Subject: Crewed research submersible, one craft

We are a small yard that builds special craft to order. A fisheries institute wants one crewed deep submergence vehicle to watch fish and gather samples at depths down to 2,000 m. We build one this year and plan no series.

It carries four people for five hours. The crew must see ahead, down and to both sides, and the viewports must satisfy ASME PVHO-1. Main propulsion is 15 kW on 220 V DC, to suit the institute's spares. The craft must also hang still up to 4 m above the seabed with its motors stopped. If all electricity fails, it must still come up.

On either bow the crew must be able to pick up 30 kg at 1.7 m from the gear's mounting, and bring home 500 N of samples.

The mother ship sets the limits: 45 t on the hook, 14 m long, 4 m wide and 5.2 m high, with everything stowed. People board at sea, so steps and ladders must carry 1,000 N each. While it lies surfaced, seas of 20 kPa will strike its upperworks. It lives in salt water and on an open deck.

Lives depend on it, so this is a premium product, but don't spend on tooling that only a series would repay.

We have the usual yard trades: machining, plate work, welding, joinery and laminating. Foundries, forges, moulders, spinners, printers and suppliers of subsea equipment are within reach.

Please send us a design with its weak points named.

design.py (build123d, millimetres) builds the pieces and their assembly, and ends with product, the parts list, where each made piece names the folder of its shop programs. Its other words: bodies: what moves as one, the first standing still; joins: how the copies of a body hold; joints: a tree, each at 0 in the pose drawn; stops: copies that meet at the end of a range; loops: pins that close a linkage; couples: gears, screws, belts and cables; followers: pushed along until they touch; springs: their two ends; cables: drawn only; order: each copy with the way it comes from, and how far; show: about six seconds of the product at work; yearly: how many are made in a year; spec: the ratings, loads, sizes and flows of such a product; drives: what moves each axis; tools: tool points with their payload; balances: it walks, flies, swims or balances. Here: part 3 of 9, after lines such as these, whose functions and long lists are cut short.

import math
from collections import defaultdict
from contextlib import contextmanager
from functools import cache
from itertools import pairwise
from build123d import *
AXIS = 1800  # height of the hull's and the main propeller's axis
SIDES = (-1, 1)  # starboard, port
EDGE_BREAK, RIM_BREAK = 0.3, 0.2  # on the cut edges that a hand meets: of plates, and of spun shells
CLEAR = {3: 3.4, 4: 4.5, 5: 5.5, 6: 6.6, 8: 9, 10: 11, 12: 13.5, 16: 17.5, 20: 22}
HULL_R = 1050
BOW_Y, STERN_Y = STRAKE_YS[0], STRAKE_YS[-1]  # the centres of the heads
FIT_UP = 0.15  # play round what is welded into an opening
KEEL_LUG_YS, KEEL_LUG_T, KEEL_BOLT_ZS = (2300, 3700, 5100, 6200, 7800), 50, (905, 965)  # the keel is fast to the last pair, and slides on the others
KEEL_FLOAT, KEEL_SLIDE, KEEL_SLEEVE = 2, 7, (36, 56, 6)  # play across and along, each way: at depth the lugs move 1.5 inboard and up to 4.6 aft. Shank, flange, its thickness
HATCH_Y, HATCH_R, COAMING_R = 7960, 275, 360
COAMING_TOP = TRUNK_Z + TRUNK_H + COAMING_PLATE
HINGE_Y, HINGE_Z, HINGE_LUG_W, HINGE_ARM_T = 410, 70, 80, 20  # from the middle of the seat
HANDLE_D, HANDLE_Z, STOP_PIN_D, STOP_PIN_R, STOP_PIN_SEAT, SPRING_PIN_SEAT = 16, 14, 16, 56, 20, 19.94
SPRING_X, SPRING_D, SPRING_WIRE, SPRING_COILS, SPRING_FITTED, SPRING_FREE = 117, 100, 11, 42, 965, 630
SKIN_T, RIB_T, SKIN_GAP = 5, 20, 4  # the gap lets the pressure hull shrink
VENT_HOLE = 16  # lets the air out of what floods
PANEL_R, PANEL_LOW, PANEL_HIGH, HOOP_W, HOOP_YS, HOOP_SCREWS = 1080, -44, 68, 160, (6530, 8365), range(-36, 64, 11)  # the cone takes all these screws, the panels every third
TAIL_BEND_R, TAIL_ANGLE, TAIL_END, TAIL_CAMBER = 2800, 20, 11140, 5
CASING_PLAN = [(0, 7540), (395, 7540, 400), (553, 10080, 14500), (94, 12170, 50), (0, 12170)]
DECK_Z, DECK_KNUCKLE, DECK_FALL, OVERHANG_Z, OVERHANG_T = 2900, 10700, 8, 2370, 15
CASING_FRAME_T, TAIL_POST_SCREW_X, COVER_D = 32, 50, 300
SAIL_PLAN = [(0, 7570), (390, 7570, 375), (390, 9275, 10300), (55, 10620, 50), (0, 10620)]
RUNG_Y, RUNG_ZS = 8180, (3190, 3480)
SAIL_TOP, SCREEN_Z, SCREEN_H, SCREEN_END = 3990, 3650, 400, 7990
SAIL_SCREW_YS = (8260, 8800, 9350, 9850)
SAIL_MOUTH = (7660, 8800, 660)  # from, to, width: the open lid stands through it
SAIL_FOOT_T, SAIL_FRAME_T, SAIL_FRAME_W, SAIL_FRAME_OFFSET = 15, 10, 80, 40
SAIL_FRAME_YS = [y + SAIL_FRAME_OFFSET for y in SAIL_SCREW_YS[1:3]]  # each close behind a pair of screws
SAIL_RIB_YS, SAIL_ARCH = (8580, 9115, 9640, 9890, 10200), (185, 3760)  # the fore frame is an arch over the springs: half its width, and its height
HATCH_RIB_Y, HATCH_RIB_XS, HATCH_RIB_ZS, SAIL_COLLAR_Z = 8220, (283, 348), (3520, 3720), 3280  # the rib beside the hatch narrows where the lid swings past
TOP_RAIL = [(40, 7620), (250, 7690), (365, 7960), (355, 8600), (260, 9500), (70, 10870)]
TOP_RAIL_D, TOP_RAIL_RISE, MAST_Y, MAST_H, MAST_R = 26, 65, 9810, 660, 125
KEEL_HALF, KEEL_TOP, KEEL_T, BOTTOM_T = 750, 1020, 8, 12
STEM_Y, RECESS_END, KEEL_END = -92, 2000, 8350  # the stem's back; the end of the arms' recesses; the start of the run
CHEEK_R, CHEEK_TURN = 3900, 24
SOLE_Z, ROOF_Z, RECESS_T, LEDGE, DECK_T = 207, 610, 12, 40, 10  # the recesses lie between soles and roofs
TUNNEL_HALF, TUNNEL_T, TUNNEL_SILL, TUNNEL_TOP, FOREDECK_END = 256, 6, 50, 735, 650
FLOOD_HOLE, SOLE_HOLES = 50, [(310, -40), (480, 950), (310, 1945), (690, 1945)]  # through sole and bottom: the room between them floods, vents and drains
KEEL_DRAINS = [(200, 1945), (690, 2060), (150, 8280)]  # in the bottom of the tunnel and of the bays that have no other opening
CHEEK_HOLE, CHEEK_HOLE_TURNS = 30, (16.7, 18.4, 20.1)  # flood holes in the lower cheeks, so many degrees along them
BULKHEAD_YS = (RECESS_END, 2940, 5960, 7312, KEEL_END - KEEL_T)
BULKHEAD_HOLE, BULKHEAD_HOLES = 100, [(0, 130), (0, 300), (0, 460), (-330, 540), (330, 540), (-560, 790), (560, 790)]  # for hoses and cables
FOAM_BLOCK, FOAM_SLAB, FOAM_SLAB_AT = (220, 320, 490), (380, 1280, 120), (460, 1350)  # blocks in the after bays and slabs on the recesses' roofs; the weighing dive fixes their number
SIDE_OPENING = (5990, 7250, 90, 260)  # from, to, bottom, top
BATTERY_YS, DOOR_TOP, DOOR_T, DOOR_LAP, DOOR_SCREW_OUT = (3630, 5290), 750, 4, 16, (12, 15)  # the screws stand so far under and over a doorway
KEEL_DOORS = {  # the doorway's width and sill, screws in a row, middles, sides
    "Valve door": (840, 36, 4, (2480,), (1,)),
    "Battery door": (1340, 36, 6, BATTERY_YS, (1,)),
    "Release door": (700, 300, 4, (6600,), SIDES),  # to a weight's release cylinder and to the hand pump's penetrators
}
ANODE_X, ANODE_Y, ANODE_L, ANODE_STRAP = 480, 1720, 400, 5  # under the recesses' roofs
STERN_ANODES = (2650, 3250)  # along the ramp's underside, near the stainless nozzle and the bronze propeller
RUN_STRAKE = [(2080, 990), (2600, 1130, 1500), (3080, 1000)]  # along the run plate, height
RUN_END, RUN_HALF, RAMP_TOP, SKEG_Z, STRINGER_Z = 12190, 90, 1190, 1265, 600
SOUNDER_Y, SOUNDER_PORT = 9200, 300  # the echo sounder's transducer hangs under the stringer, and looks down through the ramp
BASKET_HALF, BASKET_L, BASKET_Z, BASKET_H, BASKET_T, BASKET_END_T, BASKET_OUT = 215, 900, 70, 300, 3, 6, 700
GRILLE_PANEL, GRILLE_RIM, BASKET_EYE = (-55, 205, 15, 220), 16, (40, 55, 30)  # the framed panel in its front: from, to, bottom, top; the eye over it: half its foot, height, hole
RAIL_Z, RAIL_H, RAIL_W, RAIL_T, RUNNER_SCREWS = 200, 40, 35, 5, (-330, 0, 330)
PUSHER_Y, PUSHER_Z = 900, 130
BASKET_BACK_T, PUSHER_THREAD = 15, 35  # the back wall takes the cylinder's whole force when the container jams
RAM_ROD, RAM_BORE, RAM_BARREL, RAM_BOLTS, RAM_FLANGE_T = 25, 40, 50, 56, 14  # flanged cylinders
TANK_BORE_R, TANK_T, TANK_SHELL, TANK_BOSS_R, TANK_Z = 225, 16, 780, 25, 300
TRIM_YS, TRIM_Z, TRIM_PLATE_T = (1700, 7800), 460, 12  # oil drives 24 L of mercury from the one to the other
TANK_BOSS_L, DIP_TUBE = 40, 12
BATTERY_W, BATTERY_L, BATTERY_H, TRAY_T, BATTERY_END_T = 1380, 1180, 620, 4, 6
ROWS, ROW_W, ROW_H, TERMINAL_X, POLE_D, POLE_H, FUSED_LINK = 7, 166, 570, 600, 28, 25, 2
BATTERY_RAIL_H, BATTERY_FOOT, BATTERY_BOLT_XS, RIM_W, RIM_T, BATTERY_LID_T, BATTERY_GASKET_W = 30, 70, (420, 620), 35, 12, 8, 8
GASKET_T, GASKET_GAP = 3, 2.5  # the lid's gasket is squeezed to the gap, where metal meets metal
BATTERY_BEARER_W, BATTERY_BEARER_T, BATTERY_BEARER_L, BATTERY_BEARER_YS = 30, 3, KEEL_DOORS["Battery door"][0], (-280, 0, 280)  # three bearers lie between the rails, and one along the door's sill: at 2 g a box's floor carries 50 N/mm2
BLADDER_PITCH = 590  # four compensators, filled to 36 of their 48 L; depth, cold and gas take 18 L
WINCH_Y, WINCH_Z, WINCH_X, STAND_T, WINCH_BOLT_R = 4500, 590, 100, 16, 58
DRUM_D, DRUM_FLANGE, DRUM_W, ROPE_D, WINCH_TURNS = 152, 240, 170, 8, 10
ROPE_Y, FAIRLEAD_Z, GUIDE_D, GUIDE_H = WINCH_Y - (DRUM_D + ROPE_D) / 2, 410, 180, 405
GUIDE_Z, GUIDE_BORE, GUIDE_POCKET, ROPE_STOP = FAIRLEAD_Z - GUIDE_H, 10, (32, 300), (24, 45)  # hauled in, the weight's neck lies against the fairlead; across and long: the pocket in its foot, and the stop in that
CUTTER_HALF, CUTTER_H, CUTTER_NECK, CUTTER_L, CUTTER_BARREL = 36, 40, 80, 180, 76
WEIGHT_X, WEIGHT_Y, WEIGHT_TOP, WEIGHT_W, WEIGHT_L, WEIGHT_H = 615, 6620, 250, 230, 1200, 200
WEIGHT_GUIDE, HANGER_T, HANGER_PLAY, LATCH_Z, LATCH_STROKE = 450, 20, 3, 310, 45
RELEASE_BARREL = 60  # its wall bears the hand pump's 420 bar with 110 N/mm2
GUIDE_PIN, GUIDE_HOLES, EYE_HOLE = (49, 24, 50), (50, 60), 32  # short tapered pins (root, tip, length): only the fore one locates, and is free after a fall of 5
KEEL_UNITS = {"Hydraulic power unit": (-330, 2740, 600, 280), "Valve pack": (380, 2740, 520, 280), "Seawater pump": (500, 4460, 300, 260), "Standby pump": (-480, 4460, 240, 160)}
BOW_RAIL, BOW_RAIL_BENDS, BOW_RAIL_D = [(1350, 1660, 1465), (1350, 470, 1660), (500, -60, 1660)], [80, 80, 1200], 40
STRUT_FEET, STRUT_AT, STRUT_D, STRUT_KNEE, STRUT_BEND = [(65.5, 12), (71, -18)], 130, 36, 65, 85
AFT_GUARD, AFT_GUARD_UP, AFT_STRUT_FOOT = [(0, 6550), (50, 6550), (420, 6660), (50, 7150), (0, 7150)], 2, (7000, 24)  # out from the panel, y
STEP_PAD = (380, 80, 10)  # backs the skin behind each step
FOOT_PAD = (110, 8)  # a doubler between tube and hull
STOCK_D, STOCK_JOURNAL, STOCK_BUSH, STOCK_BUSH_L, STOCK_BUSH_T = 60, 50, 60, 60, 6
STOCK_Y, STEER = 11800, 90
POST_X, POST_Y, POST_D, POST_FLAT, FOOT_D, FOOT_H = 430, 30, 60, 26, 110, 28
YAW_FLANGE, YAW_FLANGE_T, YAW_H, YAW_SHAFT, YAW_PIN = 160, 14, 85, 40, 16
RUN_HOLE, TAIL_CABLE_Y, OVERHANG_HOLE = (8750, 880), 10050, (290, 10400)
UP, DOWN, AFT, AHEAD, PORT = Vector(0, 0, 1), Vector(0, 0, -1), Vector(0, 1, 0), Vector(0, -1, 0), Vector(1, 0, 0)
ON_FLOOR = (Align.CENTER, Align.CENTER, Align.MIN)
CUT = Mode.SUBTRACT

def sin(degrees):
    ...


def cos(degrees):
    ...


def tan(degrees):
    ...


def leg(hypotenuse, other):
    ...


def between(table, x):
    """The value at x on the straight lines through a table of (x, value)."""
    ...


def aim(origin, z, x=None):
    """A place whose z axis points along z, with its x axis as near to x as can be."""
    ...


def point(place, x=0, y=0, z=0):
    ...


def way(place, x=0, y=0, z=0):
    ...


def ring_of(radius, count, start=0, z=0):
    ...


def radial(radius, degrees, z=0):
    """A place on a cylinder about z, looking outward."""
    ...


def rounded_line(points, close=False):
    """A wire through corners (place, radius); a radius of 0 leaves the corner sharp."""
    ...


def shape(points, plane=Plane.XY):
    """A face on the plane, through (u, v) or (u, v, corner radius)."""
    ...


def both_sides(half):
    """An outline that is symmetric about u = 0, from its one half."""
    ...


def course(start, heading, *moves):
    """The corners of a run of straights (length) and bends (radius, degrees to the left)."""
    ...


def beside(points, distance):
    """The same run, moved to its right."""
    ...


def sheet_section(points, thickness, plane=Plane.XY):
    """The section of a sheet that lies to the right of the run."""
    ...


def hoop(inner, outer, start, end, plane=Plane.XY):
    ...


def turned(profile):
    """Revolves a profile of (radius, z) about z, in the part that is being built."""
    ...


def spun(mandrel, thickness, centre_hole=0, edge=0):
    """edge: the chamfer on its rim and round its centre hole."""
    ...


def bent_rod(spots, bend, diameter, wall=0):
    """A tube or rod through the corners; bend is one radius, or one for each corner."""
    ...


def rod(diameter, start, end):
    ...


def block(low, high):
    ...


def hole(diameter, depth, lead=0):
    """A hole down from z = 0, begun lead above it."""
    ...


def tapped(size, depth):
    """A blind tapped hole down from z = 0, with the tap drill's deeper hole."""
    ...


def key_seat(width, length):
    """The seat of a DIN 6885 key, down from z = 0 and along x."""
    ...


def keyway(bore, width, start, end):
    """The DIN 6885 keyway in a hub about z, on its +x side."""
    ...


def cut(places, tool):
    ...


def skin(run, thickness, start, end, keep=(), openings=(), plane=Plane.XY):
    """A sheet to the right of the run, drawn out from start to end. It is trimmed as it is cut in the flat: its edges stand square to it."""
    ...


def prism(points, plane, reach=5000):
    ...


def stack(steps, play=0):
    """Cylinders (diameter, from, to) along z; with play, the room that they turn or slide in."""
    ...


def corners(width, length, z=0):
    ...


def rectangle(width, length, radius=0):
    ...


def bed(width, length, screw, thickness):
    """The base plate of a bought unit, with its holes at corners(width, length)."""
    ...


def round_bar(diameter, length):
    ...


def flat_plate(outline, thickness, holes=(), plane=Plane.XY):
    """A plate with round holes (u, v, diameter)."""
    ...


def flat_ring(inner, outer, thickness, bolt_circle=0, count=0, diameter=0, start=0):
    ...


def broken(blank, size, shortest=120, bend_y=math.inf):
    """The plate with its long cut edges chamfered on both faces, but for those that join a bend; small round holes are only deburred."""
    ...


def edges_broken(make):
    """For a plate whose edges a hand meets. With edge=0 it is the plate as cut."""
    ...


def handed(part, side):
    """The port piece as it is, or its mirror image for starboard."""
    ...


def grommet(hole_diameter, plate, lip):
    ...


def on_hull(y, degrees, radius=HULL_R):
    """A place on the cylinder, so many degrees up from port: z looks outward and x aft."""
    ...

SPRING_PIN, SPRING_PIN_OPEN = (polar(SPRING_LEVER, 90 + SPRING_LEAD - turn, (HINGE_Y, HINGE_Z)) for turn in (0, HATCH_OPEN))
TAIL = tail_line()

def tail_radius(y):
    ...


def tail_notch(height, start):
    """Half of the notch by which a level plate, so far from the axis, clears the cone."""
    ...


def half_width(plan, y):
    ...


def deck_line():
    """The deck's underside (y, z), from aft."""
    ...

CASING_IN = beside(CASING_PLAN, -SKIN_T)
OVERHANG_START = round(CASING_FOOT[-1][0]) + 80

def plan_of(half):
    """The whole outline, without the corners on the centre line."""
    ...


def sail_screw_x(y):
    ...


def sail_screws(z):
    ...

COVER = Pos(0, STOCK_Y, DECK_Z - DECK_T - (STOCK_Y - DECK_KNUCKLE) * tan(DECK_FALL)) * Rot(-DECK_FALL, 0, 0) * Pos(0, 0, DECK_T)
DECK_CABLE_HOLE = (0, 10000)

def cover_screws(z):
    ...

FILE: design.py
def deck_leaves():
    """The falling leaf, the knuckle and the level leaf. In the flat, their long edges are arcs."""
    for run in (Plane.YZ.offset(-600) * rounded_line([(p[:2], p[2] if len(p) > 2 else 0) for p in deck_line()])).edges():
        face = (Face.extrude(run, PORT * 1200) & prism(plan_of(CASING_PLAN), Plane.XY)).faces()[0]
        if run.geom_type == GeomType.LINE:
            face = Face(Wire([Edge.make_three_point_arc(side @ 0, side @ 0.5, side @ 1) if side.geom_type == GeomType.ELLIPSE and side.length > 100 else side for side in face.edges()]))
        yield Solid.thicken(face, math.copysign(DECK_T, face.normal_at().Z))


@cache
def make_deck(edge=EDGE_BREAK):
    leaves = [broken(leaf, edge, bend_y=DECK_KNUCKLE) for leaf in deck_leaves()]
    with BuildPart() as deck:
        add(leaves)
        cut([Pos(0, HATCH_Y, DECK_Z)], hole(2 * COAMING_R + 10, DECK_T))
        cut([Pos(0, HATCH_Y + HINGE_Y, DECK_Z)], prism(rectangle(HINGE_LUG_W + 20, 460, 20), Plane.XY, 20))
        cut([COVER], hole(COVER_D - 50, DECK_T))
        cut(cover_screws(0), hole(6, DECK_T))
        cut(sail_screws(DECK_Z), hole(CLEAR[16] + 2.5, DECK_T))  # the casing finds its place on the steering stock
        cut([Pos(*DECK_CABLE_HOLE, DECK_Z), *[Pos(side * TAIL_POST_SCREW_X, 0, 0) * COVER * Pos(0, (TAIL_END + RIB_T / 2 - STOCK_Y) / cos(DECK_FALL), 0) for side in SIDES]], hole(40, DECK_T))
    return broken(deck.part, edge, shortest=50)


@cache
def make_deck_cover():
    return flat_ring(0, COVER_D, SKIN_T, COVER_D / 2 - 12, 4, CLEAR[6], 45)


def deck_support(y, radius, inner):
    """A plate across the craft, from a shell of that radius up to the deck, under the sail's screws at y."""
    x = sail_screw_x(y)
    with BuildPart() as plate:
        with BuildSketch(Plane.XZ):
            add(shape([(inner, AXIS), (x + 45, AXIS), (x + 45, DECK_Z - DECK_T), (inner, DECK_Z - DECK_T)]))
            with Locations((0, AXIS)):
                Circle(radius, mode=CUT)
        extrude(amount=CASING_FRAME_T / 2, both=True)
        cut([Pos(side * x, 0, DECK_Z - DECK_T) for side in SIDES if side * x > inner], tapped(16, 40))
    return plate.part


@cache
def make_deck_lug():
    return deck_support(SAIL_SCREW_YS[0], HULL_R, sail_screw_x(SAIL_SCREW_YS[0]) - 45)


def casing_frame(y):
    """It stands on its forward edge; the wedge behind that is welded up."""
    fore = y - CASING_FRAME_T / 2
    slope = between(TAIL, fore + 1) - between(TAIL, fore)
    return deck_support(y, between(TAIL, fore) + SKIN_T * math.hypot(1, slope) - 0.08, -sail_screw_x(y) - 45)


@cache
def make_fore_casing_frame():
    return casing_frame(SAIL_SCREW_YS[1])


@cache
def make_mid_casing_frame():
    return casing_frame(SAIL_SCREW_YS[2])


@cache
def make_aft_casing_frame():
    return casing_frame(SAIL_SCREW_YS[3])


@edges_broken
def make_overhang_floor():
    notch = tail_notch(OVERHANG_Z - AXIS, OVERHANG_START + 30)
    with BuildPart() as floor:
        with BuildSketch():
            add(shape(plan_of(CASING_IN)))
            add(shape(both_sides([*notch, (600, notch[-1][1]), (600, 13000)])), mode=Mode.INTERSECT)
            with Locations((0, STOCK_Y)):
                Circle(STOCK_BUSH / 2 + 15, mode=CUT)
            with Locations([(side * TAIL_POST_SCREW_X, TAIL_END + RIB_T / 2) for side in SIDES]):
                Circle(CLEAR[10] / 2, mode=CUT)
            with Locations([(side * OVERHANG_HOLE[0], OVERHANG_HOLE[1]) for side in SIDES]):
                Circle(25, mode=CUT)
        extrude(amount=OVERHANG_T)
    return floor.part


SPRING_Z, HOOK_REACH = COAMING_TOP + SPRING_PIN[1], 10 + SPRING_WIRE / 2
SPRING_YS = (HATCH_Y + SPRING_PIN[0], HATCH_Y + SPRING_PIN[0] + SPRING_FITTED - 2 * HOOK_REACH)


@cache
def make_spring_anchor():
    return flat_plate([*[(y - SPRING_YS[1], DECK_Z) for y in SAIL_SCREW_YS[1:3]], (32, SPRING_Z + 32, 28), (-24, SPRING_Z + 32, 28)], HINGE_ARM_T, [(0, SPRING_Z, SPRING_PIN_SEAT)], Plane.YZ.offset(-HINGE_ARM_T / 2))


# Sail
SAIL_IN = beside(SAIL_PLAN, -SKIN_T)

SCREEN_CENTRE = (SAIL_PLAN[1][0] - SAIL_PLAN[1][2], SAIL_PLAN[1][1] + SAIL_PLAN[1][2])


def screen_screws(out):
    return [Pos(*SCREEN_CENTRE, 0) * radial(SAIL_PLAN[1][2] + out, a, end * (SCREEN_H / 2 - 15)) for a in (-85, -45, -5) for end in SIDES]


@edges_broken
def make_port_sail_side():
    light = block((40, 7000, SCREEN_Z - SCREEN_H / 2 + 30), (500, SCREEN_CENTRE[1] - 10, SCREEN_Z + SCREEN_H / 2 - 30))
    with BuildPart() as side:
        add(skin(SAIL_IN, SKIN_T, DECK_Z, SAIL_TOP - KEEL_T, openings=[light]))
        cut([Pos(0, 0, SCREEN_Z) * spot for spot in screen_screws(0)], hole(5, 8, 1))
    return side.part


@cache
def make_starboard_sail_side(edge=EDGE_BREAK):
    return handed(make_port_sail_side(edge), -1)


@cache
def make_windscreen():
    with BuildPart() as pane:
        extrude(sheet_section([(1, SAIL_PLAN[0][1]), SAIL_PLAN[1], (SAIL_PLAN[1][0], SCREEN_END)], SKIN_T), SCREEN_H / 2, both=True)
        cut(screen_screws(0), hole(CLEAR[6], 2, 8))
    return pane.part


def clear_of_hatch():
    """Foot and collar pass over the coaming; under a sea they bear on the trunk's foot and on the coaming."""
    with Locations((0, HATCH_Y)):
        Circle(COAMING_R + SKIN_GAP, mode=CUT)


@cache
def make_sail_foot():
    with BuildPart() as foot:
        with BuildSketch():
            add(shape(plan_of(SAIL_IN)))
            add(shape(both_sides([*[(sail_screw_x(y) - 45, y) for y in (HATCH_Y, *SAIL_SCREW_YS)], (70, SAIL_SCREW_YS[-1] + 300, 50)])), mode=CUT)
            clear_of_hatch()
        extrude(amount=SAIL_FOOT_T)
        cut(sail_screws(SAIL_FOOT_T), hole(CLEAR[16], SAIL_FOOT_T))
    return foot.part


@cache
def make_sail_collar():
    with BuildPart() as collar:
        with BuildSketch():
            add(shape(plan_of(SAIL_IN)))
            add(shape(both_sides([(HATCH_RIB_XS[0], HATCH_Y), *[(x, HATCH_RIB_Y - SAIL_FRAME_T / 2) for x in (HATCH_RIB_XS[0], 600)], (600, 13000)])), mode=CUT)
            clear_of_hatch()
        extrude(amount=SAIL_FRAME_T / 2, both=True)
    return collar.part


SAIL_INSIDE = (DECK_Z + SAIL_FOOT_T, SAIL_TOP - KEEL_T)
SAIL_FRAME_PLANE = Plane.XZ.offset(-SAIL_FRAME_T / 2)


def sail_frame_half(y):
    return half_width(SAIL_IN, y + SAIL_FRAME_T / 2)


@cache
def make_sail_rib():
    return flat_plate([(0, SAIL_INSIDE[0]), (-SAIL_FRAME_W, SAIL_INSIDE[0]), (-SAIL_FRAME_W, SAIL_INSIDE[1]), (0, SAIL_INSIDE[1])], SAIL_FRAME_T, plane=SAIL_FRAME_PLANE)


@cache
def make_hatch_rib():
    """It is notched over the rungs' pads."""
    (low, high), out, (deep, narrow), (_, pad_h, pad_t) = SAIL_INSIDE, sail_frame_half(HATCH_RIB_Y), HATCH_RIB_XS, STEP_PAD
    notches = [spot for z in RUNG_ZS for spot in ((out, z - pad_h / 2 - 1), (out - pad_t - 2, z - pad_h / 2 - 1), (out - pad_t - 2, z + pad_h / 2 + 1), (out, z + pad_h / 2 + 1))]
    inside = [(narrow, high), (narrow, HATCH_RIB_ZS[1], 100), (deep, HATCH_RIB_ZS[0], 100), (deep, low)]
    return flat_plate([(out, low), *notches, (out, high), *inside], SAIL_FRAME_T, plane=SAIL_FRAME_PLANE)


def sail_frame(y, opening=None):
    """A plate across the sail, with a manhole unless another opening is given."""
    half, (low, high) = sail_frame_half(y), SAIL_INSIDE
    with BuildPart() as frame:
        with BuildSketch(Plane.XZ):
            add(shape(both_sides([(half, low), (half, high)])))
            add(shape(both_sides(opening or [(half - SAIL_FRAME_W, low + 100, 80), (half - SAIL_FRAME_W, high - 110, 80)])), mode=CUT)
        extrude(amount=SAIL_FRAME_T / 2, both=True)
    return frame.part


@cache
def make_fore_sail_frame():
    return sail_frame(SAIL_FRAME_YS[0], [(SAIL_ARCH[0], DECK_Z), (*SAIL_ARCH, 80)])


@cache
def make_aft_sail_frame():
    return sail_frame(SAIL_FRAME_YS[1])


@edges_broken
def make_sail_top():
    with BuildPart() as top:
        with BuildSketch():
            add(shape(plan_of(SAIL_PLAN)))
            start, end, width = SAIL_MOUTH
            with Locations((0, (start + end) / 2)):
                SlotOverall(end - start, width, 90, mode=CUT)
            with Locations((0, SAIL_PLAN[-1][1] - 150)):
                Circle(VENT_HOLE / 2, mode=CUT)
            with Locations((0, MAST_Y)):
                Circle(CLEAR[20] / 2, mode=CUT)
        extrude(amount=-KEEL_T)
    return top.part


TOP_RAIL_BENDS = [60, *[200] * 4, 60]


def top_rail_path(side):
    return [(side * TOP_RAIL[0][0], TOP_RAIL[0][1], 0), *[(side * x, y, TOP_RAIL_RISE) for x, y in (*TOP_RAIL, (0, TOP_RAIL[-1][1]))]]


@cache
def make_port_top_rail():
    return bent_rod(top_rail_path(1), TOP_RAIL_BENDS, TOP_RAIL_D)


@cache
def make_starboard_top_rail():
    return handed(make_port_top_rail(), -1)


@cache
def make_rail_post():
    return round_bar(20, TOP_RAIL_RISE - TOP_RAIL_D / 2)


@cache
def make_mast_rod():
    return round_bar(24, MAST_H)


@edges_broken
def make_mast_ring():
    return flat_ring(2 * MAST_R - 54, 2 * MAST_R + 54, -RIB_T, MAST_R, 4, 24.3, 45)


@cache
def make_beacon():
    with BuildPart() as beacon:
        turned([(0, -32), (10, -32), (10, 0), (85, 0), (85, 430, 10), (55, 440), (55, 570, 45), (0, 570)])
    return beacon.part
# Keel
def cheek_line(beyond=0):
    straight = RECESS_END - STEM_Y - CHEEK_R * sin(CHEEK_TURN)
    return course((KEEL_HALF, RECESS_END), -90, straight, (CHEEK_R, -CHEEK_TURN), beyond)


def keel_plan(inset, inner, end):
    """Half of the keel's nose in plan, from x = inner outward and from the stem to y = end."""
    edge = beside(cheek_line(100), inset)
    return shape([(inner, RECESS_END), *edge, (inner, edge[-1][1])]) & shape([(0, STEM_Y), (1000, STEM_Y), (1000, end), (0, end)])


BOTTOM_SEAM, SIDE_SEAM = (y + KEEL_T / 2 for y in BULKHEAD_YS[1::2])  # butt welds, each on a bulkhead


def keel_bottom_plate(start, end):
    with BuildPart() as bottom:
        with BuildSketch():
            add(keel_plan(KEEL_T, 0, RECESS_END))
            add(shape([(0, RECESS_END), (KEEL_HALF - KEEL_T, RECESS_END), (KEEL_HALF - KEEL_T, KEEL_END), (0, KEEL_END)]))
            with Locations((WEIGHT_X + 10, WEIGHT_Y)):
                Rectangle(WEIGHT_W + 40, WEIGHT_L + 20, mode=CUT)
            with Locations(*SOLE_HOLES, *KEEL_DRAINS):
                Circle(FLOOD_HOLE / 2, mode=CUT)
            mirror(about=Plane.YZ)
            with Locations((0, ROPE_Y)):
                Circle(GUIDE_D / 2 + 10, mode=CUT)
        extrude(amount=BOTTOM_T)
        cut(keel_unit_screws(BOTTOM_T), hole(10, BOTTOM_T))
        add(block((-KEEL_HALF, start, 0), (KEEL_HALF, end, BOTTOM_T)), mode=Mode.INTERSECT)
    return bottom.part


@edges_broken
def make_fore_bottom():
    return keel_bottom_plate(STEM_Y, BOTTOM_SEAM)


@edges_broken
def make_aft_bottom():
    return keel_bottom_plate(BOTTOM_SEAM, KEEL_END)


def door_screw_zs(door):
    return KEEL_DOORS[door][1] - DOOR_SCREW_OUT[0], DOOR_TOP + DOOR_SCREW_OUT[1]


def door_screws(door):
    width, _, count, *_ = KEEL_DOORS[door]
    return [(width * ((k + 0.5) / count - 0.5), z) for k in range(count) for z in door_screw_zs(door)]


def doors_in(side):
    return [door for door, (*_, sides) in KEEL_DOORS.items() if side in sides]


def keel_side_plate(fore, aft, doors=()):
    start, end, low, high = SIDE_OPENING
    with BuildPart() as side:
        with BuildSketch(Plane.YZ):
            add(shape([(fore, 0), (aft, 0), (aft, KEEL_TOP), (fore, KEEL_TOP)]))
            with Locations(((start + end) / 2, (low + high) / 2)):
                RectangleRounded(end - start, high - low, 20, mode=CUT)
            with Locations([(y, z) for y in KEEL_LUG_YS[:-1] for z in KEEL_BOLT_ZS]):
                SlotCenterToCenter(2 * KEEL_SLIDE, KEEL_SLEEVE[0] + 0.4, mode=CUT)
            with Locations([(KEEL_LUG_YS[-1], z) for z in KEEL_BOLT_ZS]):
                Circle(CLEAR[20] / 2, mode=CUT)
            for door in doors:
                width, sill, _, middles, _ = KEEL_DOORS[door]
                with Locations([(y, (sill + DOOR_TOP) / 2) for y in middles]):
                    RectangleRounded(width, DOOR_TOP - sill, 6, mode=CUT)
                with Locations([(y + along, z) for y in middles for along, z in door_screws(door)]):
                    Circle(4, mode=CUT)  # M8
        extrude(amount=KEEL_T / 2, both=True)
    return side.part


@edges_broken
def make_starboard_keel_side():
    return keel_side_plate(RECESS_END, SIDE_SEAM, doors_in(-1))


@edges_broken
def make_port_keel_side():
    return keel_side_plate(RECESS_END, SIDE_SEAM, doors_in(1))


def keel_door(door):
    half, (low, high) = KEEL_DOORS[door][0] / 2 + DOOR_LAP, door_screw_zs(door)
    outline = both_sides([(half, low - DOOR_LAP, 10), (half, high + DOOR_LAP, 10)])
    return flat_plate(outline, DOOR_T, [(*spot, CLEAR[8]) for spot in door_screws(door)], Plane.YZ)


@edges_broken
def make_valve_door():
    return keel_door("Valve door")


@edges_broken
def make_battery_door():
    return keel_door("Battery door")


@edges_broken
def make_release_door():
    return keel_door("Release door")


@edges_broken
def make_aft_keel_side():
    return keel_side_plate(SIDE_SEAM, KEEL_END)


def on_cheek(turn, z=0, side=1):
    """A place on a cheek, so many degrees along its curve from aft, looking outward."""
    out = Vector(side * cos(turn), -sin(turn), 0)
    return aim(Vector(side * (KEEL_HALF - CHEEK_R), STEM_Y + CHEEK_R * sin(CHEEK_TURN), z) + out * CHEEK_R, out, UP)


def cheek(height, holes=()):
    with BuildPart() as plate:
        extrude(sheet_section(cheek_line(), KEEL_T), height / 2, both=True)
        for turn in holes:
            cut([on_cheek(turn)], hole(CHEEK_HOLE, 2 * KEEL_T, 1))
    return plate.part


@edges_broken
def make_upper_cheek():
    return cheek(KEEL_TOP - ROOF_Z - RECESS_T)


@edges_broken
def make_lower_cheek():
    return cheek(SOLE_Z - RECESS_T, CHEEK_HOLE_TURNS)


def recess_deck(edge, inset, lobe, screws, size, flood_holes=()):
    with BuildPart() as deck:
        with BuildSketch():
            add(keel_plan(inset, TUNNEL_HALF + TUNNEL_T, RECESS_END))
            with Locations((POST_X, POST_Y)):
                Circle(lobe)
                with Locations(screws):
                    Circle(size / 2, mode=CUT)
            for spot in flood_holes:
                with Locations(spot):
                    Circle(FLOOD_HOLE / 2, mode=CUT)
        extrude(amount=RECESS_T / 2, both=True)
    return broken(broken(deck.part, edge), edge, shortest=50)  # the long edges, then the lobe's


@cache
def make_recess_sole(edge=EDGE_BREAK):
    return recess_deck(edge, 0, FOOT_D / 2 + 3, foot_screws(), 8, SOLE_HOLES)


@cache
def make_recess_roof(edge=EDGE_BREAK):
    return recess_deck(edge, -LEDGE, YAW_FLANGE / 2 + 3, [*yaw_screws(), *[Pos(ANODE_X - POST_X, ANODE_Y - POST_Y + y) for y in ANODE_HOLES]], 10)


@cache
def make_tunnel_wall():
    return flat_plate([(STEM_Y, BOTTOM_T), (RECESS_END, BOTTOM_T), (RECESS_END, TUNNEL_TOP), (STEM_Y, TUNNEL_TOP)], TUNNEL_T, plane=Plane.YZ.offset(-TUNNEL_T / 2))


@cache
def make_tunnel_bar():
    return round_bar(24, 2 * TUNNEL_HALF)


@cache
def make_stanchion():
    return round_bar(40, ROOF_Z - SOLE_Z)


@edges_broken
def make_stem():
    half = round(cheek_line()[-1][0])
    with BuildPart() as stem:
        with BuildSketch(Plane.XZ):
            add(shape(both_sides([(half, 0), (half, KEEL_TOP)])))
            add(shape(both_sides([(TUNNEL_HALF, TUNNEL_SILL, 10), (TUNNEL_HALF, TUNNEL_TOP, 10)])), mode=CUT)
        extrude(amount=KEEL_T)
    return stem.part


@edges_broken
def make_foredeck():
    with BuildPart() as deck:
        with BuildSketch():
            add(keel_plan(KEEL_T, 0, FOREDECK_END))
            mirror(about=Plane.YZ)
            with Locations((0, BOW_Y)):
                Circle(round(leg(HULL_R, AXIS - KEEL_TOP)) + 8, mode=CUT)
        extrude(amount=-KEEL_T)
    return deck.part


@cache
def make_bulkhead():
    with BuildPart() as bulkhead:
        with BuildSketch(Plane.XZ):
            add(shape(both_sides([(KEEL_HALF - KEEL_T, BOTTOM_T), (KEEL_HALF - KEEL_T, KEEL_TOP - 20)])))
            with Locations((0, AXIS)):
                Circle(PANEL_R + 3, mode=CUT)
            with Locations(BULKHEAD_HOLES):
                Circle(BULKHEAD_HOLE / 2, mode=CUT)
        extrude(amount=-KEEL_T)
    return bulkhead.part


@cache
def make_bulkhead_grommet():
    return grommet(BULKHEAD_HOLE, KEEL_T, 3)


RUN_ANGLE = math.degrees(math.atan2(KEEL_HALF - RUN_HALF, RUN_END - KEEL_END))
RAMP_ANGLE = math.degrees(math.atan2(RAMP_TOP, RUN_END - KEEL_END))


def run_half(y, inset=0):
    return KEEL_HALF - (y - KEEL_END) * tan(RUN_ANGLE) - inset / cos(RUN_ANGLE)


def under_tail(y):
    """The height at which the run plates meet the tail cone."""
    return AXIS - leg(max(tail_radius(y) + 3, run_half(y, KEEL_T)), run_half(y, KEEL_T))


SKEG_START = next(y for y in range(KEEL_END, RUN_END, 10) if under_tail(y + 10) > SKEG_Z - KEEL_T)


@edges_broken
def make_run_plate():
    start, length = KEEL_T * tan(RUN_ANGLE), (RUN_END - KEEL_END) / cos(RUN_ANGLE)
    top = [((y - KEEL_END) / cos(RUN_ANGLE), under_tail(y)) for y in range(SKEG_START, KEEL_END + 50, -100)]
    outline = [(start, 0), (length, RAMP_TOP), (length, SKEG_Z - KEEL_T), (top[0][0] + 10, SKEG_Z - KEEL_T), *top, (start, under_tail(KEEL_END))]
    return flat_plate(outline, KEEL_T, [((RUN_HOLE[0] - KEEL_END) / cos(RUN_ANGLE), RUN_HOLE[1], 80)], Plane.YZ.offset(-KEEL_T / 2))


@edges_broken
def make_run_strake():
    with BuildPart() as bar:
        extrude(sheet_section(RUN_STRAKE, 36, Plane.YZ), RIB_T / 2, both=True)
    return bar.part


@cache
def make_run_stringer():
    end = KEEL_END + round((STRINGER_Z - 30) / tan(RAMP_ANGLE))
    return flat_plate(both_sides([(run_half(y, KEEL_T), y) for y in (KEEL_END, end)]), KEEL_T, [*[(0, KEEL_END + y, 400) for y in (500, 1200)], (0, SOUNDER_Y, CLEAR[20])])


ANODE_HOLES = (-ANODE_L / 2 - 25, ANODE_L / 2 + 25)


@cache
def make_anode():
    with BuildPart() as anode:
        add(flat_plate(rectangle(40, ANODE_L + 90, 8), ANODE_STRAP, [(0, y, CLEAR[10]) for y in ANODE_HOLES]))
        extrude(shape(rectangle(130, ANODE_L, 50)), 42, taper=15)
    return anode.part


@edges_broken
def make_ramp():
    ends = (BOTTOM_T * tan(RAMP_ANGLE), (RUN_END - KEEL_END) / cos(RAMP_ANGLE))
    return flat_plate(both_sides([(run_half(KEEL_END + s * cos(RAMP_ANGLE), KEEL_T), s) for s in ends]), BOTTOM_T, [(0, 300, 80), (0, (SOUNDER_Y - KEEL_END) / cos(RAMP_ANGLE), SOUNDER_PORT), *[(0, s + y, 10) for s in STERN_ANODES for y in ANODE_HOLES]])


@edges_broken
def make_skeg_deck():
    start = SKEG_START + 20
    half = [*tail_notch(AXIS - SKEG_Z, start), (run_half(start), start), (RUN_HALF, RUN_END), (RUN_HALF, RUN_END + KEEL_T)]
    return flat_plate(both_sides(half), KEEL_T)


@cache
def make_skeg_end():
    return flat_plate(both_sides([(RUN_HALF, RAMP_TOP), (RUN_HALF, SKEG_Z - KEEL_T)]), KEEL_T, plane=Plane.XZ.offset(-KEEL_T))
# Flanged cylinders: the flange's face is z = 0 and the rod points to +z
def ram_barrel(stroke, across=RAM_BARREL):
    length = stroke + 70
    with BuildPart() as barrel:
        with Locations((0, 0, -RAM_FLANGE_T)):
            add(flat_plate(rectangle(RAM_BOLTS + 20, RAM_BOLTS + 20, 8), RAM_FLANGE_T))
        turned([(0, 0), (across / 2, 0), (across / 2, -length, 4), (0, -length)])
        add(stack([(RAM_ROD + 0.1, -30, 0), (RAM_BORE + 0.1, -stroke - 55, -30)]), mode=CUT)
        cut(corners(RAM_BOLTS, RAM_BOLTS), hole(CLEAR[8], RAM_FLANGE_T))
    return barrel.part


def ram_screws(place):
    return [place * spot * Rot(180, 0, 0) for spot in corners(RAM_BOLTS, RAM_BOLTS, -RAM_FLANGE_T)]


# Sample container
BASKET_Y = STEM_Y + 2  # its front
BASKET_BACK = BASKET_L - BASKET_END_T + BASKET_BACK_T  # from its front
PUSHER_REACH = PUSHER_Y - BASKET_Y - BASKET_BACK


@cache
def make_container_cylinder():
    return ram_barrel(BASKET_OUT)


@cache
def make_container_rod():
    with BuildPart() as ram:
        add(stack([(RAM_BORE, -BASKET_OUT - 55, -BASKET_OUT - 30), (RAM_ROD, -BASKET_OUT - 30, PUSHER_REACH), (16, PUSHER_REACH, PUSHER_REACH + PUSHER_THREAD)]))
    return ram.part


def ram_holes(z):
    return [(spot.position.X, z + spot.position.Y, 8) for spot in corners(RAM_BOLTS, RAM_BOLTS)]


@cache
def make_pusher_bracket():
    outline = both_sides([(TUNNEL_HALF, BOTTOM_T), (TUNNEL_HALF, PUSHER_Z + 50)])
    return flat_plate(outline, BOTTOM_T, [(0, PUSHER_Z, RAM_ROD + 5), *ram_holes(PUSHER_Z)], Plane.XZ)


RAIL_L = PUSHER_Y - BOTTOM_T - STEM_Y - 10


@cache
def make_container_rail():
    with BuildPart() as rail:
        with BuildSketch(Plane.YZ):
            Rectangle(RAIL_H, RAIL_W, align=(Align.CENTER, Align.MIN))
            with Locations((0, RAIL_T)):
                Rectangle(RAIL_H - 2 * RAIL_T, RAIL_W, align=(Align.CENTER, Align.MIN), mode=CUT)
        extrude(amount=RAIL_L / 2, both=True)
    return rail.part


RUNNER_W, RUNNER_H = TUNNEL_HALF - RAIL_T - BASKET_HALF - 0.5, RAIL_H - 2 * RAIL_T - 0.6


@cache
def make_runner():
    with BuildPart() as runner:
        Box(BASKET_L - 40, RUNNER_H, RUNNER_W)
        cut([Pos(x, 0, RUNNER_W / 2) for x in RUNNER_SCREWS], tapped(8, 20))
    return runner.part


def basket_section():
    return [(-BASKET_HALF, BASKET_H), (-BASKET_HALF, 0, 2 * BASKET_T), (BASKET_HALF, 0, 2 * BASKET_T), (BASKET_HALF, BASKET_H)][::-1]


@cache
def make_basket():
    with BuildPart() as basket:
        extrude(sheet_section(basket_section(), BASKET_T, Plane.XZ), BASKET_L / 2 - BASKET_END_T, both=True)
        drains = range(-350, 351, 100)
        cut([aim((0, y, z), PORT) for y in drains for z in (60, 190, 250)], hole(30, BASKET_HALF, BASKET_HALF))
        cut([aim((0, y, RAIL_Z - BASKET_Z), PORT) for y in RUNNER_SCREWS], hole(CLEAR[8], BASKET_HALF, BASKET_HALF))
        cut([Pos(x, y, BASKET_T) for y in drains for x in (-120, 0, 120)], hole(20, BASKET_T))
    return basket.part


@cache
def make_basket_back():
    return flat_plate(basket_section(), BASKET_BACK_T, [(0, PUSHER_Z - BASKET_Z, CLEAR[16])], Plane.XZ)


def grille_panel(inset=0):
    start, end, low, high = GRILLE_PANEL
    return [(x, z, 4) for x, z in ((start + inset, low + inset), (end - inset, low + inset), (end - inset, high - inset), (start + inset, high - inset))]


@cache
def make_basket_grille(edge=EDGE_BREAK):
    (start, end, low, high), (foot, rise, eye) = GRILLE_PANEL, BASKET_EYE
    with BuildPart() as grille:
        with BuildSketch(Plane.XZ):
            add(shape(basket_section()))
            add(shape([(-foot, BASKET_H), (foot, BASKET_H), (0, BASKET_H + 2 * rise, 22)]))
            with Locations((0, BASKET_H + rise - eye)):
                Circle(eye / 2, mode=CUT)
            with Locations(((start + end) / 2, (low + high) / 2)):
                with GridLocations(20, 0, 11, 1):
                    SlotOverall(high - low - 3 * GRILLE_RIM, 10, 90, mode=CUT)
            with Locations(((start - BASKET_HALF) / 2, (low + high) / 2)):
                with GridLocations(0, (high - low) / 4, 1, 4):
                    RectangleRounded(start + BASKET_HALF - 2 * GRILLE_RIM, (high - low) / 4 - GRILLE_RIM, 4, mode=CUT)
            with Locations((0, (high + BASKET_H) / 2)):
                with GridLocations(BASKET_HALF, 0, 2, 1):
                    RectangleRounded(BASKET_HALF - 2 * GRILLE_RIM, BASKET_H - high - 2 * GRILLE_RIM, 4, mode=CUT)
        extrude(amount=BASKET_END_T)
    return broken(grille.part, edge, shortest=2 * GRILLE_RIM)


@cache
def make_grille_frame():
    with BuildPart() as frame:
        with BuildSketch(Plane.XZ):
            add(shape(grille_panel()))
            add(shape(grille_panel(GRILLE_RIM)), mode=CUT)
        extrude(amount=BASKET_END_T)
    return frame.part


# Compensating and trim tanks
def tank_mandrel():
    start = math.degrees(math.asin(TANK_BOSS_R / TANK_BORE_R))
    return [(0, 0), *course((TANK_BOSS_R, 0), start, (TANK_BORE_R, 90 - start))]


TANK_DEPTH = leg(TANK_BORE_R, TANK_BOSS_R)


@cache
def make_tank_head():
    with BuildPart() as head:
        spun(tank_mandrel(), TANK_T, 2 * TANK_BOSS_R)
    return head.part


@cache
def make_tank_boss():
    with BuildPart() as boss:
        bore = DIP_TUBE / 2 + 0.1
        turned([(bore, 0), (TANK_BOSS_R - FIT_UP, 0), (TANK_BOSS_R - FIT_UP, TANK_T), (TANK_BOSS_R + 7, TANK_T), (TANK_BOSS_R + 7, TANK_T + 8), (12, TANK_T + 12), (12, TANK_BOSS_L), (bore, TANK_BOSS_L)])
    return boss.part


DIP_PATH = [(0, 0, TANK_BOSS_L), (0, 0, 35 - TANK_BORE_R), (TANK_BORE_R - 17, 0, 35 - TANK_BORE_R)]


@cache
def make_dip_tube():
    return bent_rod(DIP_PATH, 3 * DIP_TUBE, DIP_TUBE, 1.5)


@cache
def make_tank_plug():
    return round_bar(DIP_TUBE, TANK_BOSS_L)


@cache
def make_tank_shell():
    return flat_ring(2 * TANK_BORE_R, 2 * (TANK_BORE_R + TANK_T), TANK_SHELL)


@cache
def make_tank_saddle():
    return flat_plate(both_sides([(230, BOTTOM_T), (230, TANK_Z - 120)]), BOTTOM_T, [(0, TANK_Z, 2 * (TANK_BORE_R + TANK_T))], Plane.XZ.offset(-BOTTOM_T / 2))


@cache
def make_trim_tank_plate():
    outline = both_sides([(TUNNEL_HALF, BOTTOM_T), (TUNNEL_HALF, TRIM_Z + TUNNEL_HALF, 60)])
    return flat_plate(outline, TRIM_PLATE_T, [(0, TRIM_Z, 2 * TANK_BORE_R), (0, PUSHER_Z, 100)], Plane.XZ.offset(-TRIM_PLATE_T / 2))


def foam_block(size):
    with BuildPart() as foam:
        Box(*size, align=ON_FLOOR)
    return foam.part


@cache
def make_foam_block():
    return foam_block(FOAM_BLOCK)


@cache
def make_foam_slab():
    return foam_block(FOAM_SLAB)


# Batteries
BATTERY_BOLT_Y = BATTERY_L / 2 + BATTERY_FOOT - 18
FOOT_HOLES = [side * x for side in SIDES for x in BATTERY_BOLT_XS]  # both ends are alike; the bolts stand by the door


@cache
def make_battery_rail():
    with BuildPart() as rail:
        Box(BATTERY_W, 100, BATTERY_RAIL_H)
        cut([Pos(x, 32, BATTERY_RAIL_H / 2) for x in FOOT_HOLES], hole(12, BATTERY_RAIL_H))
    return rail.part


@cache
def make_battery_bearer():
    """Square tube, left open to flood."""
    with BuildPart() as bearer:
        with BuildSketch(Plane.YZ):
            RectangleRounded(BATTERY_BEARER_W, BATTERY_RAIL_H, 2 * BATTERY_BEARER_T)
            RectangleRounded(BATTERY_BEARER_W - 2 * BATTERY_BEARER_T, BATTERY_RAIL_H - 2 * BATTERY_BEARER_T, BATTERY_BEARER_T, mode=CUT)
        extrude(amount=BATTERY_BEARER_L / 2, both=True)
    return bearer.part


@cache
def make_battery_tray():
    with BuildPart() as tray:
        run = both_sides([(BATTERY_W / 2, BATTERY_H), (BATTERY_W / 2, 0, 2 * TRAY_T)])
        extrude(sheet_section(run, TRAY_T, Plane.XZ), BATTERY_L / 2 - BATTERY_END_T, both=True)
    return tray.part


@cache
def make_battery_end():
    with BuildPart() as end:
        run = [(BATTERY_FOOT, 0), (-BATTERY_END_T, 0, 3 * BATTERY_END_T), (-BATTERY_END_T, BATTERY_H)]
        extrude(sheet_section(run, BATTERY_END_T, Plane.YZ), BATTERY_W / 2, both=True)
        cut([Pos(x, BATTERY_BOLT_Y - BATTERY_L / 2, BATTERY_END_T) for x in FOOT_HOLES], hole(CLEAR[12], BATTERY_END_T))
    return end.part


def lid_screws():
    return [((BATTERY_W + RIM_W) * (i / 7 - 0.5), (BATTERY_L + RIM_W) * (j / 6 - 0.5)) for i in range(8) for j in range(7) if i in (0, 7) or j in (0, 6)]


LID_OUTLINE = rectangle(BATTERY_W + 2 * RIM_W, BATTERY_L + 2 * RIM_W, 15)


def battery_mouth(margin):
    return rectangle(BATTERY_W - 2 * TRAY_T + 2 * margin, BATTERY_L - 2 * BATTERY_END_T + 2 * margin, margin)


def battery_frame(outline, margin, thickness, screw_hole=0):
    with BuildPart() as frame:
        add(flat_plate(outline, thickness, [(*spot, screw_hole) for spot in lid_screws() if screw_hole]))
        extrude(shape(battery_mouth(margin)), thickness, mode=CUT)
    return frame.part


@cache
def make_battery_rim():
    return battery_frame(LID_OUTLINE, 0, RIM_T, 8)


@cache
def make_battery_spacer():
    return battery_frame(LID_OUTLINE, BATTERY_GASKET_W + 2, GASKET_GAP, CLEAR[8])


@cache
def make_battery_gasket():
    return battery_frame(battery_mouth(BATTERY_GASKET_W), 0, GASKET_T)


BATTERY_GLANDS = [(side * TERMINAL_X, side * (ROWS - 1) * ROW_W / 2) for side in SIDES]
BATTERY_BLADDERS = [spot[:2] for spot in rectangle(BLADDER_PITCH, BLADDER_PITCH)]


@cache
def make_battery_lid():
    holes = [*[(*spot, CLEAR[8]) for spot in lid_screws()], *[(*spot, 25) for spot in (*BATTERY_GLANDS, *BATTERY_BLADDERS)]]
    return flat_plate(LID_OUTLINE, BATTERY_LID_T, holes)


def pole_tops():
    return [Pos(side * TERMINAL_X, 0, ROW_H + POLE_H) for side in SIDES]


@cache
def make_cell_row():
    length = BATTERY_W - 6 * TRAY_T
    with BuildPart() as row:
        Box(length, ROW_W - 1, ROW_H, align=ON_FLOOR)
        with Locations((0, 0, ROW_H)):
            with GridLocations(length / 9, 0, 8, 1):
                Cylinder(18, 12, align=ON_FLOOR)
            with GridLocations(2 * TERMINAL_X, 0, 2, 1):
                Cylinder(POLE_D / 2, POLE_H, align=ON_FLOOR)
        cut(pole_tops(), hole(10, 18))
    return row.part


def row_link(row):
    """The middle of the link from one row to the next, on top of the poles."""
    return Pos(TERMINAL_X * (-1) ** row, (row + 1 - ROWS / 2) * ROW_W, TRAY_T + ROW_H + POLE_H)


@cache
def make_battery_fuse():
    with BuildPart() as fuse:
        add(flat_plate(rectangle(30, ROW_W + 30, 5), 5, [(0, end * ROW_W / 2, CLEAR[10]) for end in SIDES]))
        extrude(shape(rectangle(52, 90, 6)), 22, both=True)
    return fuse.part


@cache
def make_battery_bladder():
    with BuildPart() as bladder:
        turned([(0, -10), (12.5, -10), (12.5, 0), (22, 0), (22, 6), (274, 6), (290, 22), (290, 39), (274, 55), (0, 55)])
    return bladder.part

# Guide-rope winch: its z lies along the drum, from the stand's face
WINCH_SHAFT = [(64, -100, -60), (40, -60, STAND_T + DRUM_W), (50, -30, STAND_T + 5)]
WINCH_KEY = (12, 100)


def winch_screws():
    return ring_of(WINCH_BOLT_R, 4, 45)


@cache
def make_winch_motor():
    with BuildPart() as motor:
        turned([(0, 0), (75, 0), (75, -130), (55, -140), (55, -200, 10), (0, -200)])
        add(stack(WINCH_SHAFT, 0.05), mode=CUT)
        cut(winch_screws(), tapped(10, 20))
    return motor.part


def winch_key():
    return radial(20, 0, STAND_T + DRUM_W / 2)


@cache
def make_winch_shaft():
    with BuildPart() as shaft:
        add(stack(WINCH_SHAFT))
        cut([winch_key()], key_seat(*WINCH_KEY))
        cut([Pos(0, 0, STAND_T + DRUM_W)], tapped(12, 30))
    return shaft.part


@cache
def make_winch_stand():
    foot = BOTTOM_T - WINCH_Z
    holes = [(0, 0, 54), *[(spot.position.X, spot.position.Y, CLEAR[10]) for spot in winch_screws()]]
    return flat_plate(both_sides([(120, foot), (120, FAIRLEAD_Z + 40 - WINCH_Z), (85, 85, 40)]), STAND_T, holes)


CUTTER_SCREWS = [Pos(CUTTER_HALF - 10, side * 18) for side in SIDES]


@cache
def make_fairlead():
    return flat_plate([(-35, -35, 30), (WINCH_X, -35), (WINCH_X, 35), (-35, 35, 30)], RIB_T, [(0, 0, 20), *holes_at(CUTTER_SCREWS, 8)])


@cache
def make_rope_cutter():
    """The rope runs through it; the hand pump drives its blade against the anvil. At 2,000 m the pump has 219 bar over the sea, which is 62 kN on the 60 mm piston; the rope takes 36."""
    with BuildPart() as cutter:
        add(flat_plate(rectangle(2 * CUTTER_HALF, 60, 6), CUTTER_H, [(0, 0, 20), *holes_at(CUTTER_SCREWS, CLEAR[8])]))
        add([rod(across, (-start, 0, CUTTER_H / 2), (-end, 0, CUTTER_H / 2)) for across, start, end in ((CUTTER_H, CUTTER_HALF, CUTTER_NECK), (CUTTER_BARREL, CUTTER_NECK, CUTTER_L))])
    return cutter.part


@cache
def make_rope_drum():
    r, flange, end = DRUM_D / 2, DRUM_FLANGE / 2, DRUM_W - 4
    with BuildPart() as drum:
        turned([(20.02, 0), (32, 0), (32, 14), (flange, 14), (flange, 28), (r, 28), (r, end - 14), (flange, end - 14), (flange, end), (20.02, end)])
        add(keyway(40, WINCH_KEY[0], 0, end), mode=CUT)
        cut([Pos(0, r + ROPE_D, end)], hole(ROPE_D + 1, 14))  # the rope's end is swaged behind it
    return drum.part


@cache
def make_end_washer():
    return flat_ring(CLEAR[12], 64, 6)


def pocket_cone(radius):
    """The height of the pocket's drilled floor."""
    return GUIDE_POCKET[1] + (GUIDE_POCKET[0] / 2 - radius) / tan(59)


def guide_weight_blank():
    with BuildPart() as weight:
        turned([(0, 0), (GUIDE_D / 2 - 40, 0), (GUIDE_D / 2, 40), (GUIDE_D / 2, GUIDE_H - 100), (25, GUIDE_H - 45), (25, GUIDE_H - 2), (23, GUIDE_H), (0, GUIDE_H)])
    return weight.part


@cache
def make_guide_weight():
    """The rope runs down through its neck, and ends in a swaged stop in the pocket."""
    pocket, bore = GUIDE_POCKET[0] / 2, GUIDE_BORE / 2
    with BuildPart() as weight:
        add(guide_weight_blank())
        revolve(shape([(0, 0), (pocket, 0), (pocket, pocket_cone(pocket)), (bore, pocket_cone(bore)), (bore, GUIDE_H), (0, GUIDE_H)], Plane.XZ), Axis.Z, mode=CUT)
    return weight.part


@cache
def make_rope_stop():
    r, bore = ROPE_STOP[0] / 2, ROPE_D / 2
    with BuildPart() as stop:
        turned([(bore, pocket_cone(bore)), (r, pocket_cone(r)), (r, pocket_cone(bore) - ROPE_STOP[1], 2), (bore, pocket_cone(bore) - ROPE_STOP[1])])
    return stop.part


# Drop weights
GUIDE_RODS, SHUTTLE_H = [(0, side * WEIGHT_GUIDE) for side in SIDES], 25
SHUTTLE = aim((0, -RELEASE_BARREL / 2 - SHUTTLE_H, -50), AHEAD)


@cache
def make_drop_weight():
    return flat_plate(rectangle(WEIGHT_W, WEIGHT_L, 15), -WEIGHT_H, [(*spot, diameter) for spot, diameter in zip(GUIDE_RODS, GUIDE_HOLES)])


@cache
def make_weight_eye():
    rise = LATCH_Z - WEIGHT_TOP
    return flat_plate(both_sides([(35, 0), (35, rise + 35, 30)]), HANGER_T, [(0, rise - (EYE_HOLE - RAM_ROD - 0.5) / 2, EYE_HOLE)], Plane.XZ.offset(-HANGER_T / 2))


@edges_broken
def make_weight_shelf():
    with BuildPart() as shelf:
        with BuildSketch():
            with Locations((0, (BULKHEAD_YS[2] + KEEL_T + BULKHEAD_YS[3]) / 2 - WEIGHT_Y)):
                Rectangle(2 * (KEEL_HALF - KEEL_T - WEIGHT_X), BULKHEAD_YS[3] - BULKHEAD_YS[2] - KEEL_T)
            Rectangle(90, HANGER_T + 2 * HANGER_PLAY, mode=CUT)
            with Locations(GUIDE_RODS):
                Circle(GUIDE_PIN[1] / 2 + FIT_UP, mode=CUT)
        extrude(amount=DECK_T)
    return shelf.part


@cache
def make_weight_guide():
    root, tip_d, length = GUIDE_PIN
    with BuildPart() as pin:
        turned([(0, DECK_T), (tip_d / 2 - 1, DECK_T), (tip_d / 2, DECK_T - 1), (tip_d / 2, 0), (root / 2, 0), (root / 2, -5), (tip_d / 2, -length), (0, -length)])
    return pin.part


@cache
def make_weight_hanger():
    outline = both_sides([(60, WEIGHT_TOP + DECK_T - LATCH_Z), (45, 45, 12)])
    return flat_plate(outline, HANGER_T, [(0, 0, RAM_ROD + 0.5), *ram_holes(0)], Plane.XZ.offset(-HANGER_T / 2))


@cache
def make_release_cylinder():
    """The hand pump's oil enters by the block on its side, shuts off the valve pack's line and lets the piston's other side drain."""
    with BuildPart() as barrel:
        add(ram_barrel(LATCH_STROKE, RELEASE_BARREL))
        add(Solid.extrude(shape(rectangle(30, 40, 4), Plane(SHUTTLE)), way(SHUTTLE, z=-SHUTTLE_H - 4.5)))
    return barrel.part


@cache
def make_release_rod():
    with BuildPart() as ram:
        add(stack([(RAM_BORE, -55, -30), (RAM_ROD, -30, 3 * HANGER_T + 2)]))
        chamfer(ram.edges().sort_by(Axis.Z)[-1], 2)
    return ram.part


# Pumps and valves
def keel_unit_screws(z):
    return [Pos(x, y, 0) * spot for x, y, width, length in KEEL_UNITS.values() for spot in corners(width, length, z)]


@cache
def make_hydraulic_power_unit():
    with BuildPart() as unit:
        bed(*KEEL_UNITS["Hydraulic power unit"][2:], 10, 10)
        add([block((-250, -80, 10), (250, 80, 90)), rod(240, (-280, 0, 170), (60, 0, 170)), rod(150, (60, 0, 170), (270, 0, 170)), rod(180, (170, 0, 170), (170, 0, 430))])
    return unit.part


@cache
def make_valve_pack():
    with BuildPart() as pack:
        bed(*KEEL_UNITS["Valve pack"][2:], 10, 10)
        extrude(shape(rectangle(480, 230, 25)), 300)
        with Locations((0, 0, 300)):
            with GridLocations(55, 60, 8, 3):
                Cylinder(11, 20, align=ON_FLOOR)
    return pack.part


@cache
def make_seawater_pump():
    with BuildPart() as pump:
        bed(*KEEL_UNITS["Seawater pump"][2:], 10, 10)
        add([block((-130, -100, 10), (130, 100, 200)), rod(200, (0, 0, 200), (0, 0, 480)), *[rod(50, (x, -125, 110), (x, 125, 110)) for x in (-70, 0, 70)]])
    return pump.part


@cache
def make_standby_pump():
    """It runs on the cabin battery, and works the valve pack with the power unit's oil when the main supply has failed."""
    with BuildPart() as pump:
        bed(*KEEL_UNITS["Standby pump"][2:], 10, 10)
        add([block((-90, -55, 10), (90, 55, 100)), rod(100, (-30, 0, 100), (-30, 0, 230))])
    return pump.part
# Guards
BOW_RAIL_UP = math.degrees(math.atan2(BOW_RAIL[0][2] - AXIS, BOW_RAIL[0][0]))
BOW_RAIL_FOOT = on_hull(BOW_RAIL[0][1], BOW_RAIL_UP, HULL_R + FOOT_PAD[1]).position
BOW_RAIL_PATH = both_sides([tuple(BOW_RAIL_FOOT), *BOW_RAIL])


@cache
def make_bow_rail():
    return bent_rod(BOW_RAIL_PATH, BOW_RAIL_BENDS + BOW_RAIL_BENDS[::-1], BOW_RAIL_D, 5)


@cache
def make_foot_pad():
    width, thickness = FOOT_PAD
    half = math.degrees(width / 2 / HULL_R)
    with BuildPart() as pad:
        extrude(hoop(HULL_R, HULL_R + thickness, 90 - half, 90 + half, Plane.YZ.shift_origin((0, 0, -HULL_R))), width / 2, both=True)
    return pad.part


def foot_pad(y, degrees):
    place = on_hull(y, degrees)
    return put("Foot pad", place, way(place, z=100), weld=strake_at(y))


def to_side(side, spot):
    return Vector(side * spot.X, spot.Y, spot.Z)


def strut(foot, corner, along, rail, side=1):
    """The place and the path of a strut that leaves its foot square and ends on a rail, a little way along from its corner."""
    heading = (Vector(along) - Vector(corner)).normalized()
    start, knee, end, heading = (to_side(side, spot) for spot in (foot.position, point(foot, z=STRUT_KNEE), Vector(corner) + heading * STRUT_AT, heading))
    lean = (end - knee).get_angle(heading)
    end -= (end - knee).normalized() * ((rail + STRUT_D * abs(cos(lean))) / 2 / sin(lean))
    place = aim(start, knee - start, end - knee)
    return place, [(0, 0, 0), (0, 0, STRUT_KNEE), tuple((place.inverse() * Pos(end)).position)]


AFT_GUARD_PATH = [(y, 0, out) for out, y in AFT_GUARD]
